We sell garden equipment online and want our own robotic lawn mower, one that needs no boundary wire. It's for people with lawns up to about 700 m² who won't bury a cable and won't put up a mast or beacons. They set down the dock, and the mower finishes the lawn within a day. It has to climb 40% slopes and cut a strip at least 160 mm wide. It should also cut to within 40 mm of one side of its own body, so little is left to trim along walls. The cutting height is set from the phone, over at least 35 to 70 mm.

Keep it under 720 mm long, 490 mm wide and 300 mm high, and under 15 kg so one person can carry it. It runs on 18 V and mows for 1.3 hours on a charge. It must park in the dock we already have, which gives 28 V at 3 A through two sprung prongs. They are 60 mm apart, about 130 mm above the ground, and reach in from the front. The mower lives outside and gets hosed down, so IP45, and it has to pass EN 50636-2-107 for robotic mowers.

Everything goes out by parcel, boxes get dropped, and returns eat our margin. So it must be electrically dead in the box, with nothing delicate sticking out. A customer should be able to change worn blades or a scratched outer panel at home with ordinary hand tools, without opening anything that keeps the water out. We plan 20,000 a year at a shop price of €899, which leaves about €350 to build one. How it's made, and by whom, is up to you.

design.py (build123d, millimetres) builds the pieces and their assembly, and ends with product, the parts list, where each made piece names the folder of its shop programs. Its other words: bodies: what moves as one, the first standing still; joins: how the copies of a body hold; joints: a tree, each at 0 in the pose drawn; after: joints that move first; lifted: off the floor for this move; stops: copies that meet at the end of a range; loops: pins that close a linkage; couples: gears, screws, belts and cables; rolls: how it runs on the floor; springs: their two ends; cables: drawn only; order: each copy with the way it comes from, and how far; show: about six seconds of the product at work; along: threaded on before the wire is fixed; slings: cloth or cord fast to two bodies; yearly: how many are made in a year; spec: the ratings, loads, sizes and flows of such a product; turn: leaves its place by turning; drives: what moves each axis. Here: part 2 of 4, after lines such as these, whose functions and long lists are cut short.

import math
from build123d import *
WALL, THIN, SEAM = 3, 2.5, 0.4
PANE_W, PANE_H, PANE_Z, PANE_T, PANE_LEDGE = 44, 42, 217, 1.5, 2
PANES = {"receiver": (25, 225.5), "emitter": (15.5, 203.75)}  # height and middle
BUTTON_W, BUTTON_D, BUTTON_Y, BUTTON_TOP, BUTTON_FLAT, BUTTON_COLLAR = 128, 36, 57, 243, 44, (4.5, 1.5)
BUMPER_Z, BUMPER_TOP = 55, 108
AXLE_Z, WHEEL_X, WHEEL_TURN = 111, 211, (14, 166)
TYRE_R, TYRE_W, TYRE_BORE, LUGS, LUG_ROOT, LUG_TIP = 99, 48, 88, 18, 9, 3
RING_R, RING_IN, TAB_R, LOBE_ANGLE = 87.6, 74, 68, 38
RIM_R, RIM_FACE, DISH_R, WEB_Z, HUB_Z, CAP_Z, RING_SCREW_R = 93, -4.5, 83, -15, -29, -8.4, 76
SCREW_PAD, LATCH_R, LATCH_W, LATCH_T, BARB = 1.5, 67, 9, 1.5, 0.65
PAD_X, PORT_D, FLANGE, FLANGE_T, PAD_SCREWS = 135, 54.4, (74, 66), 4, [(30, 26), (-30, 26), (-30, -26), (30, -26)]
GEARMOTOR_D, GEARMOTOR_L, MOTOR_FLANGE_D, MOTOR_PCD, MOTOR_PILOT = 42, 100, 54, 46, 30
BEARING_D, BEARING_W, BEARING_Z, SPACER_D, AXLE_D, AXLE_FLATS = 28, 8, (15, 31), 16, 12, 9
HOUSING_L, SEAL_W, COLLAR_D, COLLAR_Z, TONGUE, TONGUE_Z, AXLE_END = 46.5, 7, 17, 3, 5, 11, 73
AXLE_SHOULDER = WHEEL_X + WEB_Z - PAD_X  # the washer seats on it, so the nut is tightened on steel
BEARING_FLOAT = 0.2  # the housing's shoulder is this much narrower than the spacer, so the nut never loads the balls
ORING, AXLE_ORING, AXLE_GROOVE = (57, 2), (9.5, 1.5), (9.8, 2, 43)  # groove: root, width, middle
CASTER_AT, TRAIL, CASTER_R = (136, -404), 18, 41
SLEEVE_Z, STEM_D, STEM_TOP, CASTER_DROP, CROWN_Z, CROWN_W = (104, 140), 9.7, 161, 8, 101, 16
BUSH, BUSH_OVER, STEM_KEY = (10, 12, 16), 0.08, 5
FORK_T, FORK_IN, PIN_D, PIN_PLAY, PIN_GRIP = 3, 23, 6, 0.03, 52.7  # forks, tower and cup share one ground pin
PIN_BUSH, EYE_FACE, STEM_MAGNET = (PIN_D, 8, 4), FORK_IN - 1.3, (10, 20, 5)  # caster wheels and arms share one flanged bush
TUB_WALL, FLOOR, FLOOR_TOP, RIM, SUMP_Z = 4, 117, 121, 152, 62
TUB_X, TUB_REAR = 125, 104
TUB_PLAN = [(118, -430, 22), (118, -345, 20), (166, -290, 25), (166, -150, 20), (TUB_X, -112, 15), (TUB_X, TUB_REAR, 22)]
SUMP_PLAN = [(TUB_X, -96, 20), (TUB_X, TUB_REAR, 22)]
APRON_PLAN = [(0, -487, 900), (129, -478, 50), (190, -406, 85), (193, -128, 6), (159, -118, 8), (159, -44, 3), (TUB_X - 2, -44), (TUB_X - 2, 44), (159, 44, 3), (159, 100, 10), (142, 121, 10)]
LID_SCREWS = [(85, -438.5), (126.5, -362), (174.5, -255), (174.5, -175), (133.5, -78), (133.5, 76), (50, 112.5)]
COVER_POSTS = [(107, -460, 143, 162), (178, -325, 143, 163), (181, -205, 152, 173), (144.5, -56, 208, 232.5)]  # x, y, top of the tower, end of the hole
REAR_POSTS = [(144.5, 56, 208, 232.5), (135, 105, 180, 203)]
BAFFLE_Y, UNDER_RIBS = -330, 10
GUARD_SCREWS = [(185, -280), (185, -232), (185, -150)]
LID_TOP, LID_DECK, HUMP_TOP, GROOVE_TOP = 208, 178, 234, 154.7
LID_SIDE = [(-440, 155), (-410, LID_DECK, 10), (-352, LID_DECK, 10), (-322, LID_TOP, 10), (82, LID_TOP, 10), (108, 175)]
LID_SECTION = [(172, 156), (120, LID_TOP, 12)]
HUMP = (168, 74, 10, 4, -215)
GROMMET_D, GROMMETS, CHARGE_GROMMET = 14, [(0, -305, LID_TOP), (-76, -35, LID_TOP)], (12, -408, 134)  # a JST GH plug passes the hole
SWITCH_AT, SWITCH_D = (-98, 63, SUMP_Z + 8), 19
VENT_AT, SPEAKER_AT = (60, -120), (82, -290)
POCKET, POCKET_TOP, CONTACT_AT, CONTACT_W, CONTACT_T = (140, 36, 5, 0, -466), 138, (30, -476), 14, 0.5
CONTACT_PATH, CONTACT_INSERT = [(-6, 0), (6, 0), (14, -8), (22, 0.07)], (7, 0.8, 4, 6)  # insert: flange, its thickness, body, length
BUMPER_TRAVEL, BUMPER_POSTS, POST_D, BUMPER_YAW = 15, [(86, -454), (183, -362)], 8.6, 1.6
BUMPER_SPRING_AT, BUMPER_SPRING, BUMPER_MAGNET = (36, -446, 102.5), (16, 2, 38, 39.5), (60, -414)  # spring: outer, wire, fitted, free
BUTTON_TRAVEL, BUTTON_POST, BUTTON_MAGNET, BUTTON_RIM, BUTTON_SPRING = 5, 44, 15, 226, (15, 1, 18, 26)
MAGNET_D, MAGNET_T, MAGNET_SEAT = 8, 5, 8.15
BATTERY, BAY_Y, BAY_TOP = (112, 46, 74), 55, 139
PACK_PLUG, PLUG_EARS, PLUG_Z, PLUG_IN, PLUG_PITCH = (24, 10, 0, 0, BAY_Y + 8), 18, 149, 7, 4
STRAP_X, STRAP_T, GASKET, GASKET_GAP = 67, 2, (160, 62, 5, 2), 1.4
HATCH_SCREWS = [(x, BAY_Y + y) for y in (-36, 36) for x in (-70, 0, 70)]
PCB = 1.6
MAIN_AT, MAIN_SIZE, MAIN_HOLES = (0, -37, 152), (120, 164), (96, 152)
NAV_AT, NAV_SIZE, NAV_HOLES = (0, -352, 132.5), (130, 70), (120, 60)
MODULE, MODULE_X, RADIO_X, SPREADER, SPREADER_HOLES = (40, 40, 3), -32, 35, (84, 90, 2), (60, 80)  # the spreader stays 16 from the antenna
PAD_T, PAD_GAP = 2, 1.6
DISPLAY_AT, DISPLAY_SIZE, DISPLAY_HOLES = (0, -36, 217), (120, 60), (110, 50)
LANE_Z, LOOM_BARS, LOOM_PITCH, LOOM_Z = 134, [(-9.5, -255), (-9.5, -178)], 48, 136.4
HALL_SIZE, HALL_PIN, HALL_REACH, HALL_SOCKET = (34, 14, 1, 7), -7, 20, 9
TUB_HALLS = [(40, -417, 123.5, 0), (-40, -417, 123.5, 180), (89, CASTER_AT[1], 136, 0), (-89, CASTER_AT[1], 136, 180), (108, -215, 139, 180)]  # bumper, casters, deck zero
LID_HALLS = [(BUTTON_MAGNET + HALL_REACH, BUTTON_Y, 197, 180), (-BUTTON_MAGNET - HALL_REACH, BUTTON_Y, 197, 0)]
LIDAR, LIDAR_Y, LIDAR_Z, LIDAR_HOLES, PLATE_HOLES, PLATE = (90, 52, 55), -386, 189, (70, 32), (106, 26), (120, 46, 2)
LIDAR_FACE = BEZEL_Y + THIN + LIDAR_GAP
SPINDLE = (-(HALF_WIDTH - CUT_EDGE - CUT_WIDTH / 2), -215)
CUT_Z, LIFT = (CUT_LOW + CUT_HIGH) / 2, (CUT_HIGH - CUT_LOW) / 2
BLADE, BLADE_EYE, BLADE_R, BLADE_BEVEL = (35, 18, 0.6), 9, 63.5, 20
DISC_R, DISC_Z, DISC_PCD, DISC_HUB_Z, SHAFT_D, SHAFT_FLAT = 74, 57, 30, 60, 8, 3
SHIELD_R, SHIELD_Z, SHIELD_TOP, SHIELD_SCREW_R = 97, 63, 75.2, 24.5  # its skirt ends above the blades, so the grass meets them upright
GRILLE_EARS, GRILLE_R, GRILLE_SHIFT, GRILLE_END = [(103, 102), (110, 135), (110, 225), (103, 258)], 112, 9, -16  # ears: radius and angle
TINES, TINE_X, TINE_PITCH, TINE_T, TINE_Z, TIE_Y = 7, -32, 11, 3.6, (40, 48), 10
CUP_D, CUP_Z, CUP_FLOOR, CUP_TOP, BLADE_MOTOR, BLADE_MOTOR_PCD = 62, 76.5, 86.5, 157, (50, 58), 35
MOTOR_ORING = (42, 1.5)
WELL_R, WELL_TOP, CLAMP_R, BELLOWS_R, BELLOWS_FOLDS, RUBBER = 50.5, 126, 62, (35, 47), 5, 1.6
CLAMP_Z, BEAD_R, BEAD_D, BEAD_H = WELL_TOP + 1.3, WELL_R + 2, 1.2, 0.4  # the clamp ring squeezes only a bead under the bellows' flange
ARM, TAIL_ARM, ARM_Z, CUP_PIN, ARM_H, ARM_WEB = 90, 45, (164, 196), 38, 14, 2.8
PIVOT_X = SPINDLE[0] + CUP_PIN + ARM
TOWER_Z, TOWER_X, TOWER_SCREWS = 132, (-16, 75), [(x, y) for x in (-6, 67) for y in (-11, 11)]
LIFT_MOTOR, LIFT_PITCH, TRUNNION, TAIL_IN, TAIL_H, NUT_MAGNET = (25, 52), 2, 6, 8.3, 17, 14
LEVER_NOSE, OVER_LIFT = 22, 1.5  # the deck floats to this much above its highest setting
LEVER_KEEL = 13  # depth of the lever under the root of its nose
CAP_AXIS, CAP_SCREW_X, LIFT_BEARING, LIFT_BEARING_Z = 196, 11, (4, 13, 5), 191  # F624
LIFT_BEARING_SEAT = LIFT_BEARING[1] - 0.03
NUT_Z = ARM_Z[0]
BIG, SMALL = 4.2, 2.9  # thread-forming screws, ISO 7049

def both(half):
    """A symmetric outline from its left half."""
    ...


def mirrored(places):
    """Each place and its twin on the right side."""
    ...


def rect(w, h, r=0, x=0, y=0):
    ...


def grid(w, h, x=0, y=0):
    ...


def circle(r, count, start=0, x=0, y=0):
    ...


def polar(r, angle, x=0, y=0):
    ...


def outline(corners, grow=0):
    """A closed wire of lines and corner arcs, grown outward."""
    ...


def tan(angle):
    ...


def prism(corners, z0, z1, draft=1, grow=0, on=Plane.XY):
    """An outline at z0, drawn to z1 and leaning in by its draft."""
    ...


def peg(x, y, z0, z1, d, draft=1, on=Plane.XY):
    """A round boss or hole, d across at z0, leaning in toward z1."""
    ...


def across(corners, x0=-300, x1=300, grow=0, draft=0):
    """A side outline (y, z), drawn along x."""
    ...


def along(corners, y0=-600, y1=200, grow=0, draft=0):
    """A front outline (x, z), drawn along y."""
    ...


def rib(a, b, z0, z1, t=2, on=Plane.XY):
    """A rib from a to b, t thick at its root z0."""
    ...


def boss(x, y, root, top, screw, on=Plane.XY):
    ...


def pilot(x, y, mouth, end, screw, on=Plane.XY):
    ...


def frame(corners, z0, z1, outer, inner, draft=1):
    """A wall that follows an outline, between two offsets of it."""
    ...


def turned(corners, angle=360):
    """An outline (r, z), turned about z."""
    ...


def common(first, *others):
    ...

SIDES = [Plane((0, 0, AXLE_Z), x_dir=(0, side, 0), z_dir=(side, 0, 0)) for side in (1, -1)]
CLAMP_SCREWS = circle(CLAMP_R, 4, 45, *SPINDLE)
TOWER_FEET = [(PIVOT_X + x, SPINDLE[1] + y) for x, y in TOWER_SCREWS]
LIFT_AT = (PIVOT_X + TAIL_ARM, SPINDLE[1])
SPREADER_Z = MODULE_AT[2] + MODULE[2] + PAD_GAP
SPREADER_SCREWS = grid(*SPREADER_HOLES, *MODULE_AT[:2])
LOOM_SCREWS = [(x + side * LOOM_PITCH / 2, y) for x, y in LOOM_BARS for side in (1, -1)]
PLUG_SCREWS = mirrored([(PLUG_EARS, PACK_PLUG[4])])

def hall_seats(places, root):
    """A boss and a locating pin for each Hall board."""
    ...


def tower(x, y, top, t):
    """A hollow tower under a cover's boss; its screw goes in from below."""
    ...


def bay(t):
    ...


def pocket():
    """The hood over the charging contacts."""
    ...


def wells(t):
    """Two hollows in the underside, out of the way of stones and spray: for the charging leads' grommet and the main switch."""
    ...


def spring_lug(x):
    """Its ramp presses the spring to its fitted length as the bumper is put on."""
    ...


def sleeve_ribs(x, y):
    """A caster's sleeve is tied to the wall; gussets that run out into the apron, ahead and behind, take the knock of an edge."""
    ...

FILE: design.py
def make_tub(seat=BUSH[1], seat_draft=0):
    plan, sump, towers = both(TUB_PLAN), both(SUMP_PLAN), mirrored(COVER_POSTS + REAR_POSTS)
    motor_pit = rect(30, 44, 14, LIFT_AT[0], LIFT_AT[1] + 6)
    pit_z, sump_top = TOWER_Z - LIFT_MOTOR[1] - 10, SUMP_Z + TUB_WALL
    main_posts = grid(*MAIN_HOLES, *MAIN_AT[:2])
    big = [(x, y, RIM) for x, y in mirrored(LID_SCREWS)] + [(x, y, CLAMP_Z) for x, y in CLAMP_SCREWS] + [(x, y, TOWER_Z) for x, y in TOWER_FEET]
    small = [(x, y, NAV_AT[2]) for x, y in grid(*NAV_HOLES, *NAV_AT[:2])] + [(x, y, MAIN_AT[2]) for x, y in main_posts if y < 0] + [(x, y, LOOM_Z) for x, y in LOOM_SCREWS]
    small += [(x, y, SPREADER_Z) for x, y in SPREADER_SCREWS]
    bay_posts, under_screws = [(x, y, MAIN_AT[2]) for x, y in main_posts if y > 0] + [(x, y, PLUG_Z) for x, y in PLUG_SCREWS], HATCH_SCREWS + mirrored([(STRAP_X, BAY_Y)])
    casters, (spring_x, spring_y, spring_z), (coil, _, fitted, _) = mirrored([CASTER_AT]), BUMPER_SPRING_AT, BUMPER_SPRING
    contacts, (flange, flange_t, insert_d, insert_l) = mirrored([CONTACT_AT]), CONTACT_INSERT
    with BuildPart() as tub:
        # Apron, sealed wall, sump and the pit for the lift motor
        add([prism(both(APRON_PLAN), FLOOR_TOP, FLOOR), prism(plan, FLOOR_TOP, RIM, 0.7), prism(sump, FLOOR_TOP, SUMP_Z), prism(motor_pit, FLOOR_TOP, pit_z - WALL, 1, WALL)])
        add([prism(plan, FLOOR_TOP, RIM + 1, -0.7, -TUB_WALL), prism(sump, FLOOR_TOP, sump_top, 1, -TUB_WALL), prism(motor_pit, FLOOR_TOP, pit_z)], mode=Mode.SUBTRACT)
        # Battery bay, charging hood, bellows collar, speaker seat, caster sleeves and cover towers
        add([
            bay(WALL), pocket(), *wells(WALL), peg(*SPINDLE, FLOOR + 1, WELL_TOP, 2 * WELL_R + 8), peg(*SPEAKER_AT, FLOOR + 1, FLOOR_TOP + 5, 45),
            *[peg(x, y, FLOOR + 1, z, 19.5) for x, y in casters for z in SLEEVE_Z], *[tower(x, y, z, 0) for x, y, z, _ in towers],
        ])
        # Ribs
        ribs = [((x, -94), (x, -48), sump_top - 1, 86) for x in (-80, -30, 30, 80)] + [((-122.5, -47), (122.5, -47), sump_top - 1, 85)]
        ribs += [((x, -300), (x, y), FLOOR + 1, FLOOR_TOP + 8) for x, y in ((-12, -99), (138, -136))] + [((-140, -301), (50, -301), FLOOR + 1, FLOOR_TOP + 7), ((-145, -136), (145, -136), FLOOR + 1, FLOOR_TOP + 7)]
        ribs += [((x, y), (x, y - math.copysign(10, y)) if y < -430 or y > 110 else (x - math.copysign(10, x), y), FLOOR + 1, RIM - 6) for x, y in mirrored(LID_SCREWS)]
        under = [((x, -372), (x, -97)) for x in (-30, 30)] + [((x, BAFFLE_Y), (x, -124)) for x in (-163, 120, 163)] + [((-163, y), (163, y)) for y in (-305, -150, -125)]
        under += [((-30, y), (163, y)) for y in (-268, -242, -175)]
        ribs += [(a, b, FLOOR + 1, FLOOR - UNDER_RIBS + (a[0] == b[0])) for a, b in under]
        ribs += [((SPINDLE[0], a), (SPINDLE[0], b), FLOOR + 1, SHIELD_TOP + LIFT + OVER_LIFT) for a, b in ((BAFFLE_Y, -272), (-158, -97))]  # they stop the floating deck
        ribs += [((x, spring_y), (x, spring_y + fitted + 1), FLOOR + 1, spring_z + coil / 2 + 0.5) for x in (spring_x, -spring_x)]
        add([*(rib(*r, 2.4) for r in ribs), rib((-168, BAFFLE_Y), (168, BAFFLE_Y), FLOOR + 1, SUMP_Z + 4, TUB_WALL - 0.4)])  # the baffle keeps fingers from the blades
        add([web for x, y in casters for web in sleeve_ribs(x, y)])
        # Motor pads
        for side in SIDES:
            add([peg(0, 0, PAD_X, TUB_X - 2, 63, -1, side), *[boss(u, v, TUB_X - 2, PAD_X, BIG, side) for u, v in PAD_SCREWS], *[rib((u * 0.7, v * 0.7), (u, v), TUB_X - 2, PAD_X - 1, on=side) for u, v in PAD_SCREWS]])
        # Bosses, bumper posts and spring lugs
        add([
            *[boss(x, y, FLOOR + 1, z, BIG) for x, y, z in big], *[boss(x, y, FLOOR + 1, z, SMALL) for x, y, z in small], *hall_seats(TUB_HALLS, FLOOR + 1),
            *[boss(x, y, BAY_TOP + 1, z, SMALL) for x, y, z in bay_posts], *[boss(x, y, SUMP_Z + 1, SUMP_Z + 16, BIG) for x, y in under_screws],
            *[boss(x, y, FLOOR + 1, FLOOR + 14, BIG) for x, y in mirrored(GUARD_SCREWS)], *[boss(x, y, POCKET_TOP + 1, POCKET_TOP + 11, BIG) for x, y in contacts],
            *[boss(x, y, FLOOR + 1, FLOOR - 4.5, BIG) for x, y in CLAMP_SCREWS], *[boss(x, y, FLOOR + 1, FLOOR - 5, SMALL) for x, y, *_ in TUB_HALLS[:2]],
            *[peg(x, y, BUMPER_TOP - WALL - 0.3, FLOOR + 1, POST_D, -0.5) for x, y in mirrored(BUMPER_POSTS)],
            *[rib(polar(7, a, x, y), polar(-7, a, x, y), FLOOR + 1, BUMPER_TOP + 0.3, 2.4) for x, y in mirrored(BUMPER_POSTS) for a in (0, 90)],
            spring_lug(spring_x), spring_lug(-spring_x),
        ])
        # Rooms and openings
        add([
            bay(0), prism(rect(*PACK_PLUG), BAY_TOP - 1, BAY_TOP + 5, 0, 0.5), peg(*SPINDLE, WELL_TOP + 1, FLOOR - 1, 2 * WELL_R, -1),
            prism(rect(POCKET[0] - 2 * WALL, POCKET[1] + 20, 3, 0, POCKET[4] - 10 - WALL), FLOOR - 1, POCKET_TOP),
            *wells(0), peg(*CHARGE_GROMMET, FLOOR, GROMMET_D, 0), peg(*SWITCH_AT, SWITCH_AT[2] + WALL, SWITCH_D + 0.2, 0),
            peg(*SPEAKER_AT, FLOOR_TOP, FLOOR_TOP + 6, 40.3, -1), *[peg(x, y, FLOOR - 1, FLOOR_TOP + 1, 4, 0) for x, y in [SPEAKER_AT, *circle(10, 6, 0, *SPEAKER_AT)]],
            *[tower(x, y, z, THIN) for x, y, z, _ in towers], *[peg(x, y, z - 4, z + 1, 4.6, 0) for x, y, z, _ in towers],
            *[peg(x, y, FLOOR + 2, z, seat, -seat_draft) for x, y in casters for z in SLEEVE_Z],  # reamed in line for the bushes
            *[peg(0, 0, TUB_X - 6, PAD_X + 1, PORT_D, -0.6, side) for side in SIDES],
        ], mode=Mode.SUBTRACT)
        # Each contact lies on a brass insert, and its tip between two ribs that keep it from turning
        add([rib(*[(x + side * (CONTACT_W / 2 + 1.2), y + v) for v in (CONTACT_PATH[2][0], CONTACT_PATH[3][0] + 4)], POCKET_TOP + 1, POCKET_TOP - 4) for x, y in contacts for side in (1, -1)])
        add([peg(x, y, POCKET_TOP, POCKET_TOP + depth, d, 0) for x, y in contacts for d, depth in ((flange + 0.1, flange_t), (insert_d, insert_l + 2.5))], mode=Mode.SUBTRACT)
        # Pilot holes; tall bosses are cored from below
        small += [hall[:3] for hall in TUB_HALLS]
        add([
            *[pilot(x, y, z, z - 12.5, BIG) for x, y, z in big], *[pilot(x, y, z, z - 9.5, SMALL) for x, y, z in small],
            *[peg(x, y, FLOOR - 1, z - 15, 5) for x, y, z in big if z > 140], *[peg(x, y, FLOOR - 1, z - 12, 3.4) for x, y, z in small if z > 136],
            *[pilot(x, y, z, z - 9, SMALL) for x, y, z in bay_posts], *[pilot(x, y, SUMP_Z, SUMP_Z + 13.5, BIG) for x, y in under_screws],
            *[pilot(x, y, FLOOR, FLOOR + 11.5, BIG) for x, y in mirrored(GUARD_SCREWS)],
            *[pilot(x, y, BUMPER_TOP - 4, FLOOR + 1, BIG) for x, y in mirrored(BUMPER_POSTS)], *[pilot(u, v, PAD_X, PAD_X - 10.5, BIG, side) for side in SIDES for u, v in PAD_SCREWS],
        ], mode=Mode.SUBTRACT)
    return tub.part


def lid_dome(t):
    low = GROOVE_TOP + 1 if not t else RIM - 6
    side = [*LID_SIDE, (LID_SIDE[-1][0], 120), (LID_SIDE[0][0], 120)]
    walls = prism(both(TUB_PLAN), low, 240, 2, -3.3 - t + (GROOVE_TOP - low) * tan(2))
    with BuildPart() as dome:
        add(common(walls, across(side, grow=-t), along(both([(LID_SECTION[0][0], 120), *LID_SECTION]), grow=-t)))
        add(prism(rect(*HUMP), LID_TOP - 8, HUMP_TOP - t, 4, -t))  # over the lift
    return dome.part


def make_lid():
    plan, ears, plate_z = both(TUB_PLAN), mirrored(LID_SCREWS), LIDAR_Z - PLATE[2]
    lidar_posts, display_posts, button_posts = grid(*PLATE_HOLES, 0, LIDAR_Y), grid(*DISPLAY_HOLES, *DISPLAY_AT[:2]), mirrored([(BUTTON_POST, BUTTON_Y)])
    with BuildPart() as lid:
        add([prism(plan, RIM, GROOVE_TOP + WALL, 1, 2.8), prism(plan, RIM, RIM - 4, 1, 2.8), lid_dome(0).solid()])
        add([prism(rect(14, 14, 5, x, y), RIM, RIM + WALL, 0) for x, y in ears])
        ribs = [rib((-200, y), (200, y), LID_TOP, LID_TOP - 12, 2.2) for y in (-290, -150, -80, 20)] + [rib((x, -150), (x, 20), LID_TOP, LID_TOP - 11, 2.2) for x in (-30, 30)]
        add([lid_dome(WALL).cut(*ribs).solid(), frame(plan, RIM - 5, GROOVE_TOP, 0.55, -TUB_WALL - 0.55)], mode=Mode.SUBTRACT)
        add([
            *[boss(x, y, LID_DECK - 1, z, BIG) for x, y in lidar_posts for z in (plate_z, plate_z - 14.8)], *[boss(x, y, LID_TOP - 1, DISPLAY_AT[2], SMALL) for x, y in display_posts],
            *[peg(x, y, LID_TOP - 1, BUTTON_RIM + 2, 7.2, 0.6) for x, y in button_posts], *hall_seats(LID_HALLS, LID_TOP - 1),
        ])
        add([
            *[peg(x, y, RIM - 1, RIM + 4, 4.6, 0) for x, y in ears], *[pilot(x, y, plate_z, plate_z - 12.5, BIG) for x, y in lidar_posts],
            *[pilot(x, y, DISPLAY_AT[2], LID_TOP - 0.5, SMALL) for x, y in display_posts], *[pilot(x, y, z, z + 9, SMALL) for x, y, z, _ in LID_HALLS],
            *[peg(x, y, BUTTON_RIM + 3, LID_TOP, 3.4, 0.6) for x, y in button_posts],
            *[peg(x, y, z - 4, z + 1, GROMMET_D, 0) for x, y, z in GROMMETS], peg(*VENT_AT, LID_TOP - 4, LID_TOP + 1, 6, 0),
        ], mode=Mode.SUBTRACT)
    return lid.part


def make_lid_seal():
    with BuildPart() as seal:
        add(frame(both(TUB_PLAN), GROOVE_TOP, GROOVE_TOP - TUB_WALL, 0, -TUB_WALL, 0))  # squeezed by a third
    return seal.part


def make_hatch():
    seat, (w, d, band, _) = -GASKET_GAP, GASKET
    dish = rect(w - 2 * band - 2, d - 2 * band - 2, 6)
    screws = [(x, y - BAY_Y) for x, y in HATCH_SCREWS]
    with BuildPart() as hatch:
        with BuildSketch(Plane.XY.offset(seat)):
            RectangleRounded(w + 6, d + 24, 8)
        extrude(amount=-WALL)
        add([prism(dish, seat - 1, -9.5, 3, WALL), *[peg(x, y, seat, 0, 8, 0) for x, y in screws]])
        add([prism(dish, 0, -6.5, 3), *[peg(x, y, 1, -6, 4.6, 0) for x, y in screws]], mode=Mode.SUBTRACT)
    return hatch.part


def make_hatch_gasket():
    w, d, band, t = GASKET
    with BuildPart() as gasket:
        with BuildSketch():
            RectangleRounded(w, d, 10)
            RectangleRounded(w - 2 * band, d - 2 * band, 10 - band, mode=Mode.SUBTRACT)
        extrude(amount=t)
    return gasket.part


# Flat stampings: outline, holes (x, y, d) and thickness
FLATS = {
    "strap": (rect(2 * STRAP_X + 12, 16, 4), [(x, y, 4.6) for x, y in mirrored([(STRAP_X, 0)])], STRAP_T),
    "spreader": (rect(*SPREADER[:2], 5), [(x, y, 3.4) for x, y in grid(*SPREADER_HOLES)], SPREADER[2]),
    "thermal_pad": (rect(MODULE[0] - 4, MODULE[1] - 4, 3), [], PAD_T),
    "loom_bar": (rect(LOOM_PITCH + 12, 12, 4), [(x, y, 3.4) for x, y in mirrored([(LOOM_PITCH / 2, 0)])], 2),
    "lidar_plate": (rect(*PLATE[:2], 4), [(x, y, 4.6) for x, y in grid(*PLATE_HOLES)] + [(x, y, 3.4) for x, y in grid(*LIDAR_HOLES)], PLATE[2]),
    "clamp_ring": (rect(2 * WELL_R + 14, 2 * WELL_R + 14, 16), [(0, 0, 2 * BELLOWS_R[1]), *[(x, y, 4.6) for x, y in circle(CLAMP_R, 4, 45)]], 2),
}


def flat_piece(corners, holes, thickness):
    with BuildPart() as plate:
        with BuildSketch():
            add(Face(outline(corners)))
            for x, y, d in holes:
                with Locations((x, y)):
                    Circle(d / 2, mode=Mode.SUBTRACT)
        extrude(amount=thickness)
    return plate.part


def make_strap():
    return flat_piece(*FLATS["strap"])


def make_spreader():
    return flat_piece(*FLATS["spreader"])


def make_thermal_pad():
    return flat_piece(*FLATS["thermal_pad"])


def make_loom_bar():
    return flat_piece(*FLATS["loom_bar"])


def make_lidar_plate():
    return flat_piece(*FLATS["lidar_plate"])


def make_clamp_ring():
    return flat_piece(*FLATS["clamp_ring"])


def make_contact():
    """A stiff bow that the dock's sprung prong wipes along; its tip presses on the hood."""
    with BuildPart() as contact:
        with BuildSketch(Plane.YZ):
            with BuildLine():
                FilletPolyline([(y, z - CONTACT_T / 2) for y, z in CONTACT_PATH], radius=1.5 + CONTACT_T / 2)
            trace(line_width=CONTACT_T)
        extrude(amount=CONTACT_W / 2, both=True)
        Cylinder(1.6, 4, mode=Mode.SUBTRACT)
    return contact.part


def board(size, holes):
    return flat_piece(rect(*size, 3), [(x, y, 3.2) for x, y in grid(*holes)], PCB)


def make_main_board():
    return board(MAIN_SIZE, MAIN_HOLES)


def make_navigation_board():
    return board(NAV_SIZE, NAV_HOLES)


def make_display_board():
    return board(DISPLAY_SIZE, DISPLAY_HOLES)


def make_hall_board():
    return flat_piece(rect(*HALL_SIZE), [(0, 0, 3.2), (HALL_PIN, 0, 2.2)], PCB)


def coil(outer, wire, fitted, free):
    with BuildPart() as spring:
        with BuildSketch():
            Circle(outer / 2)
            Circle(outer / 2 - wire, mode=Mode.SUBTRACT)
        extrude(amount=fitted)
    return spring.part


def make_bumper_spring():
    return coil(*BUMPER_SPRING)


def make_button_spring():
    return coil(*BUTTON_SPRING)


# ---- Wheels and their drives
LATCH_ANGLES = (60, 180, 300)
RING_SCREWS = [polar(RING_SCREW_R, a) for a in LATCH_ANGLES]


def make_wheel():
    web_in = WEB_Z - TUB_WALL
    profile = [(0, WEB_Z), (DISH_R - 1, WEB_Z, 2), (DISH_R, RIM_FACE), (RIM_R - 0.5, RIM_FACE, 2), (RIM_R + 0.3, -TYRE_W), (RIM_R - 3, -TYRE_W),
               (RIM_R - 3.7, RIM_FACE - WALL, 0.8), (DISH_R + 2.6, RIM_FACE - WALL, 0.8), (DISH_R + 1.8, web_in, 3), (10.3, web_in), (10, HUB_Z), (0, HUB_Z)]
    with BuildPart() as wheel:
        with BuildSketch(Plane.XZ):
            add(Face(outline(profile)))
        revolve(axis=Axis.Z)
        # Spokes on the inner side
        add([rib(polar(9, a), polar(RIM_R - 2, a), web_in + 1, HUB_Z + 0.5, 2.4) for a in range(15, 360, 30)])
        add([rib(polar(DISH_R + 1, a), polar(RIM_R - 2, a), RIM_FACE - 2, web_in + 1, 2.6) for a in range(15, 360, 30)])
        add([peg(x, y, web_in + 1, web_in - SCREW_PAD, 7) for x, y in RING_SCREWS])
        with BuildSketch():
            Circle(AXLE_D / 2 + 0.05)
            Rectangle(AXLE_FLATS + 0.1, AXLE_D + 1, mode=Mode.INTERSECT)
            with Locations(*RING_SCREWS):
                Circle(1.65)
            with PolarLocations(LATCH_R - 2, len(LATCH_ANGLES), LATCH_ANGLES[0]):
                Rectangle(4, LATCH_W + 1.2)  # for the cap's latches
        extrude(amount=-TYRE_W, mode=Mode.SUBTRACT)
    return wheel.part


def make_tyre():
    middle = -TYRE_W / 2
    profile = [(TYRE_BORE + 0.1, 0), (TYRE_R - 0.4, 0, 1.5), (TYRE_R, middle), (TYRE_R - 0.4, -TYRE_W, 1.5), (RIM_R + 0.3, -TYRE_W), (RIM_R - 0.5, RIM_FACE, 2), (TYRE_BORE, RIM_FACE)]
    lug = [(TYRE_R - 2, -LUG_ROOT / 2), (AXLE_Z, -LUG_TIP / 2), (AXLE_Z, LUG_TIP / 2), (TYRE_R - 2, LUG_ROOT / 2)]
    with BuildPart() as tyre:
        with BuildSketch(Plane.XZ):
            add(Face(outline(profile)))
        revolve(axis=Axis.Z)
        for end, start in ((-1, 0), (1 - TYRE_W, 180 / LUGS)):  # two staggered rows
            with PolarLocations(0, LUGS, start):
                add(prism(lug, middle, end, 1.5))
    return tyre.part


def lobes(radius, z0, z1, grow=0):
    """The cap's three lobes, which lie in the notches of the ring."""
    half = LOBE_ANGLE / 2 + math.degrees(grow / radius)
    return [turned([(50, z0), (radius + grow, z0), (radius + grow, z1), (50, z1)], 2 * half).rotate(Axis.Z, a - half) for a in (0, 120, 240)]


def make_wheel_ring():
    profile = [(RING_R - 0.1, -0.5), (RING_R - 2, -0.5), (RING_IN, -5), (TAB_R, -6), (TAB_R, CAP_Z + 0.1), (RING_IN + 3, CAP_Z + 0.1), (DISH_R - 1, RIM_FACE), (RING_R, RIM_FACE)]
    with BuildPart() as ring:
        with BuildSketch(Plane.XZ):
            add(Face(outline(profile)))
        revolve(axis=Axis.Z)
        add(lobes(RING_IN, -12, 0), mode=Mode.SUBTRACT)
        add([boss(x, y, -6, WEB_Z, SMALL) for x, y in RING_SCREWS])
        add([pilot(x, y, WEB_Z, -6.7, SMALL) for x, y in RING_SCREWS], mode=Mode.SUBTRACT)
    return ring.part


def make_wheel_cap():
    r, dome = TAB_R - 0.3, 480
    z, tip, root = WEB_Z - TUB_WALL, LATCH_R + BARB, LATCH_R - 0.2 - LATCH_T
    latch = [(root - 0.1, -6.5), (tip, -6.5), (tip, z - 1.3), (root + 1, z - 4), (root + 0.2, z - 4)]
    relief = [(LATCH_R - 0.3, 0), (LATCH_R - 0.1, z - 0.05), (tip + 1, z - 0.05), (tip + 1, 0)]  # also takes a blade to lever the cap off
    thrice = lambda solid: [solid.rotate(Axis.Z, a) for a in LATCH_ANGLES]
    with BuildPart() as cap:
        add([peg(0, 0, CAP_Z, 0, 2 * r, 0), *lobes(RING_IN, CAP_Z, 0, -0.3)])
        add(Solid.make_sphere(dome, Plane.XY.offset(-dome - 0.2), 70, 90), mode=Mode.INTERSECT)
        # Skirt with three spring latches that catch behind the wheel's web
        add(peg(0, 0, CAP_Z, WEB_Z, 2 * r))
        add(common(peg(0, 0, WEB_Z, 0, 2 * r - 3.2), Solid.make_sphere(dome, Plane.XY.offset(-dome - 2.4), 70, 90)), mode=Mode.SUBTRACT)
        add(thrice(prism(rect(10, LATCH_W + 3, 0, LATCH_R), CAP_Z, z, -1)), mode=Mode.SUBTRACT)
        add(thrice(along(latch, -LATCH_W / 2, LATCH_W / 2)))
        add(thrice(along(relief, -LATCH_W / 2 - 0.6, LATCH_W / 2 + 0.6)), mode=Mode.SUBTRACT)
    return cap.part


def make_drive_housing():
    r, (inner, outer) = BEARING_D / 2, BEARING_Z
    bore = [(0, 0), (MOTOR_PILOT / 2 + 0.05, 0), (MOTOR_PILOT / 2 + 0.05, 2.5), (r + 0.3, 3.2), (r, inner), (r, inner + BEARING_W), (r - 1, inner + BEARING_W), (r - 1.1, outer - BEARING_FLOAT), (r, outer - BEARING_FLOAT),
            (r, HOUSING_L - 0.5), (r + 0.3, HOUSING_L), (0, HOUSING_L)]
    with BuildPart() as housing:
        add([prism(rect(*FLANGE, 8), 0, FLANGE_T), peg(0, 0, 1, HOUSING_L, BEARING_D + 7.4, 0.8)])
        slope = turned([(0, 1), (32, 1), (32, FLANGE_T + 1), (r + 1, HOUSING_L - 8), (0, HOUSING_L - 8)])
        add([common(rib(polar(r + 1, a), polar(31, a), 2, HOUSING_L, 2.8), slope) for a in range(45, 360, 90)])
        add([turned(bore), turned(rect(2.7, 3, 0, (ORING[0] + ORING[1]) / 2 + 0.3, 0))], mode=Mode.SUBTRACT)
        add([peg(x, y, 0, FLANGE_T + 1, 4.5, -2) for x, y in PAD_SCREWS + circle(MOTOR_PCD / 2, 4)], mode=Mode.SUBTRACT)
    return housing.part


def make_axle():
    r, seat = AXLE_D / 2, BEARING_Z[0]
    profile = [(0, COLLAR_Z), (COLLAR_D / 2 - 0.5, COLLAR_Z), (COLLAR_D / 2, COLLAR_Z + 0.5), (COLLAR_D / 2, seat), (r, seat), (r, AXLE_SHOULDER - 0.5), (r - 0.5, AXLE_SHOULDER),
               (4, AXLE_SHOULDER), (4, AXLE_END - 1), (3, AXLE_END), (0, AXLE_END)]
    with BuildPart() as axle:
        with BuildSketch(Plane.XZ):
            Polygon(*profile, align=None)
            with Locations((AXLE_GROOVE[0] / 2, AXLE_GROOVE[2])):
                Rectangle(3, AXLE_GROOVE[1], align=(Align.MIN, Align.CENTER), mode=Mode.SUBTRACT)  # seals under the outer spacer
        revolve(axis=Axis.Z)
        with Locations(*[(side * (AXLE_FLATS / 2 + 2), 0, HOUSING_L) for side in (1, -1)]):
            Box(4, 20, 30, align=(Align.CENTER, Align.CENTER, Align.MIN), mode=Mode.SUBTRACT)  # flats for the wheel
        Box(TONGUE + 0.1, 30, 2 * TONGUE_Z + 1, mode=Mode.SUBTRACT)  # slot for the gearmotor's tongue
    return axle.part


def make_spacer():
    with BuildPart() as spacer:
        with BuildSketch():
            Circle(SPACER_D / 2)
            Circle(AXLE_D / 2 + 0.05, mode=Mode.SUBTRACT)
        extrude(amount=BEARING_W)
        chamfer(spacer.edges().filter_by(GeomType.CIRCLE), 0.3)
    return spacer.part


# ---- Casters
FORK_LEG = [(-CROWN_W, CROWN_Z + 5), (-CROWN_W, CROWN_Z - 16, 12), (TRAIL - 8, CASTER_R - 10, 9), (TRAIL + 14, CASTER_R - 10, 9), (CROWN_W, CROWN_Z - 16, 12), (CROWN_W, CROWN_Z + 5)]
CLIP_W = 1.05
CLIP_Z = [SLEEVE_Z[1] + 1 + CASTER_DROP + k * (CLIP_W + STEM_MAGNET[2] + 0.05) for k in (0, 1)]  # the magnet lies between two clips, so the stem can be drawn


def make_caster_half(seat=PIN_BUSH[1], seat_draft=0):
    half = FORK_IN - 2
    outside = [(0, 0), (CASTER_R, 0), (CASTER_R - 0.8, half - 2, 14), (8, EYE_FACE), (0, EYE_FACE)]
    inside = [(6.6, -1), (CASTER_R - WALL, -1), (CASTER_R - WALL - 0.7, half - 2 - WALL, 11), (7, EYE_FACE - WALL)]
    with BuildPart() as shell:
        with BuildSketch(Plane.XZ):
            add(Face(outline(outside)))
        revolve(axis=Axis.Z)
        add(turned(inside).cut(*[rib(polar(4, a), polar(CASTER_R + 2, a), half, -2, 2.2) for a in range(30, 390, 60)]).solids(), mode=Mode.SUBTRACT)
        # Three dowels go into the sockets of the other half before the weld
        add([peg(x, y, 0, half - 2, 3.8, -0.6) for x, y in circle(24, 6, 30)] + [peg(x, y, 0, -2.5, 1.9, 0) for x, y in circle(24, 3, 90)])
        add([peg(0, 0, FORK_IN, -1, seat, -seat_draft), *[peg(x, y, 0, 3, 2, 0) for x, y in circle(24, 3, 30)]], mode=Mode.SUBTRACT)
    return shell.part


def channel(top, depth):
    """The section of a sheet bent to a U, with its outer face at top."""
    way, out = math.copysign(1, depth), FORK_IN + FORK_T
    return [(out, top + depth), (out, top, 2 * FORK_T), (-out, top, 2 * FORK_T), (-out, top + depth), (-FORK_IN, top + depth), (-FORK_IN, top + way * FORK_T, FORK_T), (FORK_IN, top + way * FORK_T, FORK_T), (FORK_IN, top + depth)]


def make_caster_fork():
    with BuildPart() as fork:
        add(along(channel(CROWN_Z, -80), -50, 50))
        add(across(FORK_LEG), mode=Mode.INTERSECT)
        add([peg(0, 0, CROWN_Z - 5, CROWN_Z + 1, 8.2, 0), peg(TRAIL, CASTER_R, -40, 40, PIN_D + 0.2, 0, Plane.YZ)], mode=Mode.SUBTRACT)
    return fork.part


STEM = [(0, CROWN_Z - 13.5), (3.3, CROWN_Z - 13.5), (4, CROWN_Z - 12.8), (4, CROWN_Z), (8, CROWN_Z), (8, SLEEVE_Z[0] - 1), (STEM_D / 2, SLEEVE_Z[0] - 1), (STEM_D / 2, STEM_TOP - 0.6), (STEM_D / 2 - 0.6, STEM_TOP), (0, STEM_TOP)]


def pin_profile(d):
    return [(0, 2), (4.6, 2), (5, 1.6), (5, 0), (d / 2, 0), (d / 2, -PIN_GRIP - 2.5), (PIN_D / 2 - 0.5, -PIN_GRIP - 3), (0, -PIN_GRIP - 3)]


def make_caster_stem():
    with BuildPart() as stem:
        with BuildSketch(Plane.XZ):
            Polygon(*STEM, align=None)
            with Locations(*[(4, z) for z in CLIP_Z]):
                Rectangle(2, CLIP_W, align=Align.MIN, mode=Mode.SUBTRACT)  # DIN 6799 8
        revolve(axis=Axis.Z)
        with BuildSketch(Plane.XY.offset(STEM_TOP)):
            RegularPolygon(STEM_KEY / 2, 6, major_radius=False)  # holds it while the nut is tightened
        extrude(amount=-4, mode=Mode.SUBTRACT)
    return stem.part


def make_pivot_pin():
    with BuildPart() as pin:
        with BuildSketch(Plane.XZ):
            Polygon(*pin_profile(PIN_D - PIN_PLAY), align=None)
            with Locations((2.5, -PIN_GRIP - 0.75)):
                Rectangle(2, 0.75, align=Align.MIN, mode=Mode.SUBTRACT)  # DIN 6799 5
        revolve(axis=Axis.Z)
    return pin.part


# ---- Cutting deck
SHIELD_SCREWS = circle(SHIELD_SCREW_R, 4, 45)
GRILLE_SCREWS = [polar(*ear) for ear in GRILLE_EARS]
BLADE_PIVOTS = circle(BLADE_R, 3, 0)
DRIVER_HOLES = [(-x - SPINDLE[0], y - SPINDLE[1]) for x, y, *_ in (COVER_POSTS[2], GUARD_SCREWS[1])]  # for the two screws above the shield
TOWER_CHEEK = [(TOWER_X[0], TOWER_Z - 5), (TOWER_X[0], TOWER_Z + 16, 4), (-9, ARM_Z[1] + 8, 7), (TAIL_ARM + CAP_SCREW_X + 8, ARM_Z[1] + 8, 7), (TOWER_X[1], TOWER_Z + 16, 4), (TOWER_X[1], TOWER_Z - 5)]
CAP_SCREWS = [(TAIL_ARM + side * CAP_SCREW_X, CAP_AXIS) for side in (1, -1)]
TAIL_SLOT = rect(24, TRUNNION + 0.2, TRUNNION / 2, TAIL_ARM + 8.5)
TOWER_HOLES = [(x, y, 4.6) for x, y in TOWER_SCREWS] + [(TAIL_ARM, 0, 8.6), (TAIL_ARM - 8.5, 0, 3.3), (TAIL_ARM + 8.5, 0, 3.3)]

def make_cup(reamed=True):
    top, out = ARM_Z[1] + 7, FORK_IN + FORK_T
    cheeks = [(CUP_PIN - 21.5, CUP_TOP), (CUP_PIN + 8, CUP_TOP), (CUP_PIN + 7, top, 6), (CUP_PIN - 10, top, 2)]
    with BuildPart() as cup:
        add([peg(0, 0, CUP_TOP, CUP_Z, CUP_D), peg(0, 0, CUP_TOP, CUP_TOP + WALL, CUP_D), prism(rect(CUP_PIN - 7, 2 * out - 1, 0, (CUP_PIN - 7) / 2), CUP_TOP, CUP_TOP + WALL)])
        # Cheeks for the arms, and the web between them
        add([common(prism(rect(60, FORK_T, 0, CUP_PIN, side * (out - FORK_T / 2)), CUP_TOP, top + 1, 0.5, -0.03), along(cheeks)) for side in (1, -1)])
        add(rib((CUP_PIN - 8.7, -out + 1), (CUP_PIN - 8.7, out - 1), CUP_TOP + 1, top - 6, 2.4))
        add([peg(0, 0, CUP_TOP + WALL, CUP_FLOOR + WALL, CUP_D - 2 * WALL), peg(0, 0, CUP_Z, CUP_FLOOR, CUP_D - 9)], mode=Mode.SUBTRACT)
        add([boss(x, y, CUP_FLOOR + 1, CUP_Z, SMALL) for x, y in SHIELD_SCREWS])
        add([pilot(x, y, CUP_Z, CUP_FLOOR, SMALL) for x, y in SHIELD_SCREWS] + [peg(CUP_PIN, z, -40, 40, PIN_D, 0, Plane.XZ) for z in ARM_Z if reamed], mode=Mode.SUBTRACT)
        add(turned(rect(2, 2.3, 0, sum(MOTOR_ORING) / 2 + 0.15, CUP_FLOOR + WALL)), mode=Mode.SUBTRACT)  # O-ring round the motor's pilot and screws
        add([peg(0, 0, CUP_FLOOR - 1, CUP_FLOOR + 4, 22.1, 0), *[peg(x, y, CUP_FLOOR - 1, CUP_FLOOR + 4, 4.5, 0) for x, y in circle(BLADE_MOTOR_PCD / 2, 4)]], mode=Mode.SUBTRACT)
    return cup.part


def bellows_folds():
    """The inner face of the folds, from the cup's foot up to the tub's collar."""
    low, high, count = SHIELD_TOP + RUBBER + 2, WELL_TOP - 2, 2 * BELLOWS_FOLDS - 1
    return [(BELLOWS_R[k % 2] - RUBBER, low + (high - low) * k / count) for k in range(count + 1)]


def make_bellows():
    folds, skin = bellows_folds(), 2.6
    (r0, _), (r1, _) = folds[0], folds[-1]
    inner = [(19, SHIELD_TOP), (19, SHIELD_TOP + RUBBER), (r0, SHIELD_TOP + RUBBER), *folds, (r1, CLAMP_Z), (WELL_R + 4, CLAMP_Z)]
    outer = [(WELL_R + 4, WELL_TOP), (r1 + skin, WELL_TOP), *[(r + skin, z) for r, z in folds[::-1]], (r0 + skin, SHIELD_TOP)]
    with BuildPart() as bellows:
        with BuildSketch(Plane.XZ):
            Polygon(*(inner + outer)[::-1], align=None)
            with Locations((BEAD_R, WELL_TOP - BEAD_H + BEAD_D / 2)):
                Circle(BEAD_D / 2)
        revolve(axis=Axis.Z)
        add([peg(x, y, SHIELD_TOP - 1, SHIELD_TOP + 2, 6, 0) for x, y in SHIELD_SCREWS], mode=Mode.SUBTRACT)
    return bellows.part


def make_shield():
    under = SHIELD_TOP - THIN
    profile = [(11, SHIELD_TOP), (SHIELD_R - 0.5, SHIELD_TOP, 8), (SHIELD_R, SHIELD_Z), (SHIELD_R - THIN, SHIELD_Z), (SHIELD_R - THIN - 0.4, under, 5.5),
               (32.2, under), (32, under - 9), (30.2, under - 9), (30, under), (11, under)]  # the collar is half of the labyrinth
    with BuildPart() as shield:
        with BuildSketch(Plane.XZ):
            add(Face(outline(profile)))
        revolve(axis=Axis.Z)
        add([rib(polar(31, a), polar(SHIELD_R - 4, a), under + 1, under - 4) for a in range(0, 360, 30)])
        add([peg(x, y, under + 1, CUP_Z, 5.6, 0) for x, y in SHIELD_SCREWS] + [boss(x, y, SHIELD_Z, SHIELD_TOP, BIG) for x, y in GRILLE_SCREWS])
        add([rib(polar(SHIELD_R - 2, a), polar(r, a), SHIELD_Z, SHIELD_TOP - 4, 3) for r, a in GRILLE_EARS])
        add([peg(x, y, under - 1, CUP_Z + 1, 3.2, 0) for x, y in SHIELD_SCREWS] + [peg(x, y, SHIELD_Z, SHIELD_Z + 8, 5, 0) for x, y in GRILLE_SCREWS], mode=Mode.SUBTRACT)  # the comb comes off often, so its screws go into inserts
        add([peg(x, y, under - 1.5, SHIELD_TOP + 1, 8.4, 0) for x, y in DRIVER_HOLES], mode=Mode.SUBTRACT)
    return shield.part


def blade_room():
    r = SHIELD_R - THIN
    return turned([(0, TINE_Z[1]), (r - 0.4, TINE_Z[1], 4), (r, SHIELD_Z + 1), (0, SHIELD_Z + 1)])


def make_grille():
    """The anti-jam guard: a comb of deep runners under the edge side of the blades. Grass passes upright between them, an adult's finger doesn't (a small child's still does),
    and their sloping ends lift the floating deck over a hump. Its rim lies against the shield's skirt."""
    rim, low = SHIELD_Z - WALL, TINE_Z[0]
    dish = turned([(0, low), (GRILLE_R - 12, low, 8), (GRILLE_R - 0.2, rim - 6), (GRILLE_R, SHIELD_Z), (0, SHIELD_Z)]).translate((GRILLE_SHIFT, 0, 0))
    places = [TINE_X - k * TINE_PITCH for k in range(TINES)]
    with BuildPart() as grille:
        add([rib((x, -GRILLE_R), (x, GRILLE_R), rim + 1, low - 1, TINE_T) for x in places])
        add(rib((places[0], TIE_Y), (places[-1], TIE_Y), rim + 1, low - 1, TINE_T))  # behind the spindle, where the grass is already cut
        add(prism(rect(GRILLE_R, 3 * GRILLE_R, 0, GRILLE_END - GRILLE_R / 2), SHIELD_Z, rim))
        add(dish, mode=Mode.INTERSECT)
        add([part for r, a in GRILLE_EARS for part in (rib(polar(SHIELD_R - 1, a), polar(r, a), SHIELD_Z, rim, 9), peg(*polar(r, a), SHIELD_Z, rim, 11))])
        add([blade_room(), *[peg(x, y, rim - 1, SHIELD_Z + 1, 4.6, 0) for x, y in GRILLE_SCREWS]], mode=Mode.SUBTRACT)
    return grille.part


def make_hub(tapped=4):
    screws, z = circle(DISC_PCD / 2, 3, 60), DISC_HUB_Z
    with BuildPart() as hub:
        add([peg(0, 0, z, z + 3.5, 42, 2), peg(0, 0, z + 1, z + 13, 15.5, 2), *[peg(x, y, z + 1, z + 7.5, 9, 2) for x, y in screws]])
        add(peg(0, 0, z, z - 2, 15, 2))  # centres the disc
        add([prism([(SHAFT_FLAT + 0.05, -5), (SHAFT_FLAT + 0.05, 5), (-5, 5), (-5, -5)], z + 2, z + 14, -0.6).intersect(peg(0, 0, z + 2, z + 14, SHAFT_D + 0.05, -0.6)).solid()], mode=Mode.SUBTRACT)
        add([peg(0, 0, z - 3, z + 3, 4.4, -1), *[peg(x, y, z - 1, z + 8, tapped, 0) for x, y in screws if tapped]], mode=Mode.SUBTRACT)
    return hub.part


def make_disc():
    top, pad = DISC_HUB_Z, CUT_Z + BLADE[2] + 0.2
    profile = [(7.6, DISC_Z), (DISC_R, DISC_Z), (DISC_R - 0.2, top + 5), (DISC_R - 2.2, top + 5), (DISC_R - 2.4, top), (36.2, top), (36, top + 7), (34.2, top + 7), (34, top), (7.6, top)]
    with BuildPart() as disc:
        with BuildSketch(Plane.XZ):
            Polygon(*profile, align=None)
        revolve(axis=Axis.Z)
        add([rib(polar(35, a), polar(DISC_R - 1.2, a), top - 1, top + 4) for a in range(0, 360, 40)])
        add([peg(x, y, DISC_Z, z, 11) for x, y in BLADE_PIVOTS for z in (pad, top + 6)])
        add([peg(x, y, pad, pad + 8, 5, 0) for x, y in BLADE_PIVOTS] + [peg(x, y, DISC_Z - 1, top + 1, 4.5, 0) for x, y in circle(DISC_PCD / 2, 3, 60)], mode=Mode.SUBTRACT)
    return disc.part


def make_blade():
    length, width, t = BLADE
    bevel = t / tan(BLADE_BEVEL)
    with BuildPart() as blade:
        with BuildSketch(Plane.YZ.offset(-BLADE_EYE)):
            Polygon((-width / 2, 0), (width / 2, 0), (width / 2 - bevel, t), (bevel - width / 2, t), align=None)
        extrude(amount=length)
        Cylinder(3.1, 4, mode=Mode.SUBTRACT)
    return blade.part


def make_tower():
    with BuildPart() as bracket:
        add(across(channel(TOWER_Z, 80), -30, 90))
        add(along(TOWER_CHEEK), mode=Mode.INTERSECT)
        add([peg(x, y, TOWER_Z - 1, TOWER_Z + 4, d, 0) for x, y, d in TOWER_HOLES], mode=Mode.SUBTRACT)
        add([peg(0, z, -40, 40, PIN_D, 0, Plane.XZ) for z in ARM_Z] + [peg(x, z, -40, 40, 3.2, 0, Plane.XZ) for x, z in CAP_SCREWS], mode=Mode.SUBTRACT)
    return bracket.part


def make_arm(reamed=True):
    """Origin on the tower's pin; the cup hangs at -x. Bushed eyes on ground pins hold the disc level within 1.1 mm across the cut."""
    side_y, r = EYE_FACE - PIN_BUSH[2] / 2, ARM_H / 2
    with BuildPart() as arm:
        add([prism(rect(ARM + 20, PIN_BUSH[2], 0, -ARM / 2, side * side_y), 0, z, 0.6) for side in (1, -1) for z in (r + 1, -r - 1)])
        add(along(rect(ARM + ARM_H, ARM_H, r - 0.1, -ARM / 2)), mode=Mode.INTERSECT)
        add(prism(rect(ARM - 16, 2 * side_y, 0, -ARM / 2), -ARM_WEB / 2, ARM_WEB / 2, 0))
        add([rib((-ARM + LEVER_NOSE, side * side_y), (-LEVER_NOSE, -side * side_y), 0, z, 2.4) for side in (1, -1) for z in (r - 1, 1 - r)])
        add([peg(x, 0, -40, 40, PIN_BUSH[1], 0, Plane.XZ) for x in (0, -ARM) if reamed], mode=Mode.SUBTRACT)
    return arm.part


def make_lift_lever():
    """It turns on the lower arm's pin, with the nut's trunnions in its forked tail. The arm only rests on its nose, so the deck can ride up."""
    high, seat, end = TAIL_H / 2, -ARM_WEB / 2, TAIL_ARM + 8
    side_view = [(-LEVER_NOSE, seat), (0.1 - LEVER_NOSE, -6), (-10, -LEVER_KEEL), (0, -LEVER_KEEL), (12, -high), (end - 0.2, -high), (end, 0), (end - 0.2, high), (0, high), (-6.4, 3), (-7, seat)]
    with BuildPart() as lever:
        add([prism(rect(200, 4, 0, 0, side * (TAIL_IN + 2)), 0, z) for side in (1, -1) for z in (high + 1, -LEVER_KEEL - 1)])
        add(along(side_view), mode=Mode.INTERSECT)
        add([peg(0, 0, PIN_BUSH[2] + 0.4 - EYE_FACE, EYE_FACE - PIN_BUSH[2] - 0.4, 12, 0, Plane.XZ), prism(rect(30, 2 * TAIL_IN + 2, 0, 17), seat, -seat, 0)])
        add([along(TAIL_SLOT), *[peg(0, 0, 0, side * 40, PIN_D + 0.15, -0.5, Plane.XZ) for side in (1, -1)]], mode=Mode.SUBTRACT)
    return lever.part


def make_bearing_cap(seat=LIFT_BEARING_SEAT, seat_draft=0):
    """Between the tower's cheeks: its bearing takes the thrust and the side load of the lift screw off the gearmotor."""
    bars = [x - TAIL_ARM for x, _ in CAP_SCREWS]
    with BuildPart() as cap:
        add([peg(x, CAP_AXIS, -FORK_IN, FORK_IN, 2.2 * SMALL, 0, Plane.XZ) for x in bars])
        add(prism(rect(2 * CAP_SCREW_X, 2 * FORK_IN), CAP_AXIS - 1.4, CAP_AXIS + 1.4, 0))
        add([peg(0, 0, CAP_AXIS, z, LIFT_BEARING[1] + 6) for z in (LIFT_BEARING_Z + 1, CAP_AXIS + 4)])
        add([peg(0, 0, CAP_AXIS + 5, LIFT_BEARING_Z, seat, seat_draft), *[pilot(x, CAP_AXIS, side * FORK_IN, side * (FORK_IN - 9), SMALL, Plane.XZ) for x in bars for side in (1, -1)]], mode=Mode.SUBTRACT)
    return cap.part


def make_lift_nut(bore=8):
    with BuildPart() as nut:
        add([part for z in (6, -6) for part in (peg(0, 0, 0, z, 14.2), prism(rect(2.4, 2 * TAIL_IN - 0.5), 0, z))])
        add([peg(0, 0, -13, 13, TRUNNION, 0, Plane.XZ), peg(NUT_MAGNET, 0, 0, -6, MAGNET_D + 4), prism(rect(NUT_MAGNET, 6, 0, NUT_MAGNET / 2), 0, -2.5, 0)])
        add([peg(0, 0, -7, 7, bore, 0), peg(NUT_MAGNET, 0, 1, -MAGNET_T, MAGNET_SEAT, 0)], mode=Mode.SUBTRACT)  # Tr8 x 2
    return nut.part


# ---- Bought parts
LUG_T, LUG_L, TWIN_X, PACK_TOP, WAVE_T, SWITCH_L = 0.8, 13, 1.7, SUMP_Z + BATTERY[2], 0.5, 36


def round_part(*profile):
    with BuildPart() as part:
        add(turned(profile))
    return part.part


def ring(bore, outside, height):
    return round_part((bore / 2, 0), (outside / 2, 0), (outside / 2, height), (bore / 2, height))


def flanged(bore, outside, length, flange, t):
    """A bush or insert that hangs under z = 0, with its flange above."""
    return round_part((bore / 2, t), (flange / 2, t), (flange / 2, 0), (outside / 2, 0), (outside / 2, -length), (bore / 2, -length))


def pan_screw(d, length, head, height, tip):
    with BuildPart() as screw:
        add(turned([(0, height), (0.32 * head, height), (head / 2, 0.5 * height), (head / 2, 0), (d / 2, 0), (d / 2, tip - length), (0.1 * d if tip > 1 else 0.39 * d, -length), (0, -length)]))
        for angle in (0, 90):
            with Locations((0, 0, height)):
                Box(0.5 * head, 0.12 * head, 1.2 * height, rotation=(0, 0, angle), mode=Mode.SUBTRACT)
    return screw.part


def tapping_screw(d, length):
    return pan_screw(d, length, 1.9 * d, 0.83 * d, 0.8 * d)


def socket_screw(profile, top, key, depth):
    with BuildPart() as screw:
        add(turned(profile))
        with BuildSketch(Plane.XY.offset(top)):
            RegularPolygon(key / 2, 6, major_radius=False)
        extrude(amount=-depth, mode=Mode.SUBTRACT)
    return screw.part


def lock_nut(d, flats, body, height):
    with BuildPart() as nut:
        with BuildSketch():
            RegularPolygon(flats / 2, 6, major_radius=False)
        extrude(amount=body)
        add(peg(0, 0, body, height, 0.94 * flats, 18))
        Cylinder(d / 2, 30, mode=Mode.SUBTRACT)
    return nut.part


def e_clip(groove, outside, t):
    with BuildPart() as clip:
        with BuildSketch():
            Circle(outside / 2)
            Circle(groove / 2, mode=Mode.SUBTRACT)
            Polygon((0, -0.4 * groove), (outside, -0.5 * groove), (outside, 0.5 * groove), (0, 0.4 * groove), align=None, mode=Mode.SUBTRACT)
        extrude(amount=t)
    return clip.part


def o_ring(bore, cord):
    with BuildPart() as seal:
        Torus((bore + cord) / 2, cord / 2)
    return seal.part


def gearmotor():
    with BuildPart() as case:
        add(turned([(5.1, 2), (MOTOR_PILOT / 2, 2), (MOTOR_PILOT / 2, 0), (MOTOR_FLANGE_D / 2, 0), (MOTOR_FLANGE_D / 2, -7), (GEARMOTOR_D / 2, -7), (GEARMOTOR_D / 2, -48), (GEARMOTOR_D / 2 - 1, -48),
                    (GEARMOTOR_D / 2 - 1, -51), (GEARMOTOR_D / 2, -51), (GEARMOTOR_D / 2, -GEARMOTOR_L, 2), (0, -GEARMOTOR_L), (0, -20.1), (5.1, -20.1)]))
        add([peg(x, y, 1, -8, 4, 0) for x, y in circle(MOTOR_PCD / 2, 4)], mode=Mode.SUBTRACT)
    return case.part


def gearmotor_shaft():
    with BuildPart() as shaft:
        add([peg(0, 0, -20, 2.5, 10, 0), common(peg(0, 0, 2, TONGUE_Z, 10, 0), prism(rect(TONGUE, 12), 2, TONGUE_Z, 0))])
    return shaft.part


def blade_motor():
    (d, length), face = BLADE_MOTOR, CUP_FLOOR + WALL
    with BuildPart() as case:
        add(turned([(4.05, face - 2), (11, face - 2), (11, face), (d / 2, face), (d / 2, face + length, 3), (0, face + length), (0, face + 50.1), (4.05, face + 50.1)]))
        add([peg(x, y, face - 1, face + 8, 4, 0) for x, y in circle(BLADE_MOTOR_PCD / 2, 4)], mode=Mode.SUBTRACT)
    return case.part


def blade_shaft():
    end = DISC_HUB_Z + 2
    with BuildPart() as shaft:
        add(peg(0, 0, end, CUP_FLOOR + WALL + 50, SHAFT_D, 0))
        add([prism(rect(4, 10, 0, SHAFT_FLAT + 2), end, end + 13, 0), peg(0, 0, end, end + 10, 4, 0)], mode=Mode.SUBTRACT)
    return shaft.part


def lift_motor():
    d, length = LIFT_MOTOR
    with BuildPart() as case:
        add(turned([(2.05, 2.5), (4.25, 2.5), (4.25, 0), (d / 2, 0), (d / 2, -21), (d / 2 - 0.3, -21), (d / 2 - 0.3, -length, 1), (0, -length), (0, -10.1), (2.05, -10.1)]))
        add([peg(x, y, 1, -6, 3, 0) for x, y in circle(8.5, 2)], mode=Mode.SUBTRACT)
    return case.part


def lidar():
    (w, d, h), face = LIDAR, LIDAR_FACE - LIDAR_Y
    with BuildPart() as unit:
        add([prism(rect(w, d, 5), 0, h, 0), along(rect(PANE_W + 2, PANE_H + 2, 3, 0, PANE_Z - LIDAR_Z), face, 0)])
        add([across(rect(8, h - 10, 0, d / 2, h / 2), x - 2, x + 2) for x in range(-32, 33, 8) if x], mode=Mode.SUBTRACT)  # cooling fins
        add([along(rect(PANE_W / 2, size - 10, 2, 0, z - LIDAR_Z), face, face + 0.5) for size, z in PANES.values()], mode=Mode.SUBTRACT)  # receiver and emitter
        add([peg(x, y, 0, 8, 3, 0) for x, y in grid(*LIDAR_HOLES)], mode=Mode.SUBTRACT)
    return unit.part


def grommet(bore, places):
    """Its waist is larger than its hole, and each bore smaller than its cable."""
    waist = GROMMET_D / 2 + 0.6
    with BuildPart() as part:
        add(turned([(0, 2), (waist + 1.4, 2, 1), (waist + 1.4, 0), (waist, 0), (waist, -WALL), (waist + 0.7, -WALL), (waist - 1.1, -WALL - 2), (0, -WALL - 2)]))
        add([peg(x, 0, 3, -WALL - 3, bore, 0) for x in places], mode=Mode.SUBTRACT)
    return part.part


def main_switch():
    """Its button faces down; the head's gasket bears on z = 0, and two blade terminals stand at the top."""
    r = SWITCH_D / 2
    with BuildPart() as switch:
        add(turned([(0, -3), (r - 2, -3), (r - 2, -2), (r + 0.5, -2), (r + 1.5, -1), (r + 1.5, 0), (r, 0), (r, 14), (r - 1, 14), (r - 1, SWITCH_L - 8), (0, SWITCH_L - 8)]))
        add([prism(rect(0.8, 6.3, 0, side * PLUG_PITCH), SWITCH_L - 8, SWITCH_L, 0) for side in (1, -1)])
    return switch.part


def switch_nut():
    with BuildPart() as nut:
        with BuildSketch():
            RegularPolygon(11, 6, major_radius=False)
            Circle(SWITCH_D / 2, mode=Mode.SUBTRACT)
        extrude(amount=3)
    return nut.part


def ring_terminal():
    """It hangs under z = 0, with its barrel along +x."""
    with BuildPart() as lug:
        add([peg(0, 0, 0, -LUG_T, 5.8, 0), prism(rect(8, 3, 0, 4), 0, -LUG_T, 0), peg(0, -1.8, 6, LUG_L, 3.5, 0, Plane.YZ)])
        Cylinder(1.6, 4, mode=Mode.SUBTRACT)
    return lug.part


PLUG_BLADES = [Pos(k * PLUG_PITCH, PACK_PLUG[4], PACK_TOP - PLUG_IN - 6) for k in (-1, 0, 1)]  # plus, thermistor, minus


def plug_blade():
    return slab(0.8, 6, PLUG_Z + 4 - PLUG_BLADES[0].position.Z, 0)


def battery():
    with BuildPart() as pack:
        add(prism(rect(*BATTERY[:2], 5, 0, BAY_Y), SUMP_Z, PACK_TOP, 0))
        add(prism(rect(*PACK_PLUG), PACK_TOP - PLUG_IN - 1, PACK_TOP, -3, 0.3), mode=Mode.SUBTRACT)  # its blade socket
        add([place * Pos(0, 0, -1.5) * slab(0.8, 7, 8, 0) for place in PLUG_BLADES], mode=Mode.SUBTRACT)
    return pack.part


def pack_plug():
    with BuildPart() as plug:
        add([prism(rect(*PACK_PLUG), PACK_TOP - PLUG_IN, PLUG_Z + 4, 0), prism(rect(2 * PLUG_EARS + 8, PACK_PLUG[1], 3, *PACK_PLUG[3:]), PLUG_Z, PLUG_Z + 2, 0)])
        add([peg(x, y, PLUG_Z - 1, PLUG_Z + 3, 3.4, 0) for x, y in PLUG_SCREWS] + [place * plug_blade() for place in PLUG_BLADES], mode=Mode.SUBTRACT)
    return plug.part


def slab(w, d, h, r):
    with BuildPart() as part:
        add(prism(rect(w, d, r), 0, h, 0))
    return part.part


# ---- Places
def at(places, z, down=False):
    """Screws at these places, with their heads at z; down: the head is underneath."""
    return [Pos(p[0], p[1], z(p) if callable(z) else z) * Rot(180 * down, 0, 0) for p in places]


DECK = Pos(*SPINDLE, 0)
PADS = [side.offset(PAD_X).location for side in SIDES]
AXLES = [pad * Rot(0, 0, turn) for pad, turn in zip(PADS, WHEEL_TURN)]
WHEELS = [axle * Pos(0, 0, WHEEL_X - PAD_X) for axle in AXLES]
CASTERS = [Pos(x, y, 0) for x, y in mirrored([CASTER_AT])]
CASTER_HUBS = [caster * Pos(0, TRAIL, CASTER_R) * Rot(0, 90 * side, 0) for caster, side in zip(CASTERS, (1, -1))]
PIN_PLACES = [Pos(x, SPINDLE[1], z) * Rot(-90, 0, 0) for z in ARM_Z for x in (PIVOT_X, PIVOT_X - ARM)] + CASTER_HUBS
PINS = [place * Pos(0, 0, FORK_IN + FORK_T) for place in PIN_PLACES]
HALLS = [Pos(x, y, z) * Rot(0, 0, a) for x, y, z, a in TUB_HALLS] + [Pos(x, y, z) * Rot(0, 0, a) * Rot(180, 0, 0) for x, y, z, a in LID_HALLS]
BLADES = [DECK * Rot(0, 0, 120 * k) * Pos(BLADE_R, 0, CUT_Z) for k in range(3)]
BLADE_SEAT = BLADE[2] + 0.2
INSERTS = [*(place * Pos(0, 0, BLADE_SEAT) * Rot(180, 0, 0) for place in BLADES), *(DECK * place for place in at(GRILLE_SCREWS, SHIELD_Z, True))]  # three in the disc, four in the shield
LIFT_JOURNAL = LIFT_BEARING_Z - TOWER_Z
LIFT_SCREW_TOP = LIFT_JOURNAL - 2
PIN_BUSHES = [place * Rot(turn, 0, 0) * Pos(0, 0, EYE_FACE) for place in PIN_PLACES for turn in (0, 180)]
BUMPER_SPRINGS = [Pos(*p) * Rot(-90, 0, 0) for p in mirrored([BUMPER_SPRING_AT])]
MAGNETS = [*at(mirrored([BUMPER_MAGNET]), FLOOR - 1.5 - MAGNET_T), *at(mirrored([(BUTTON_MAGNET, BUTTON_Y)]), LID_TOP + BUTTON_TRAVEL + 0.5), Pos(LIFT_AT[0] + NUT_MAGNET, LIFT_AT[1], NUT_Z - MAGNET_T)]
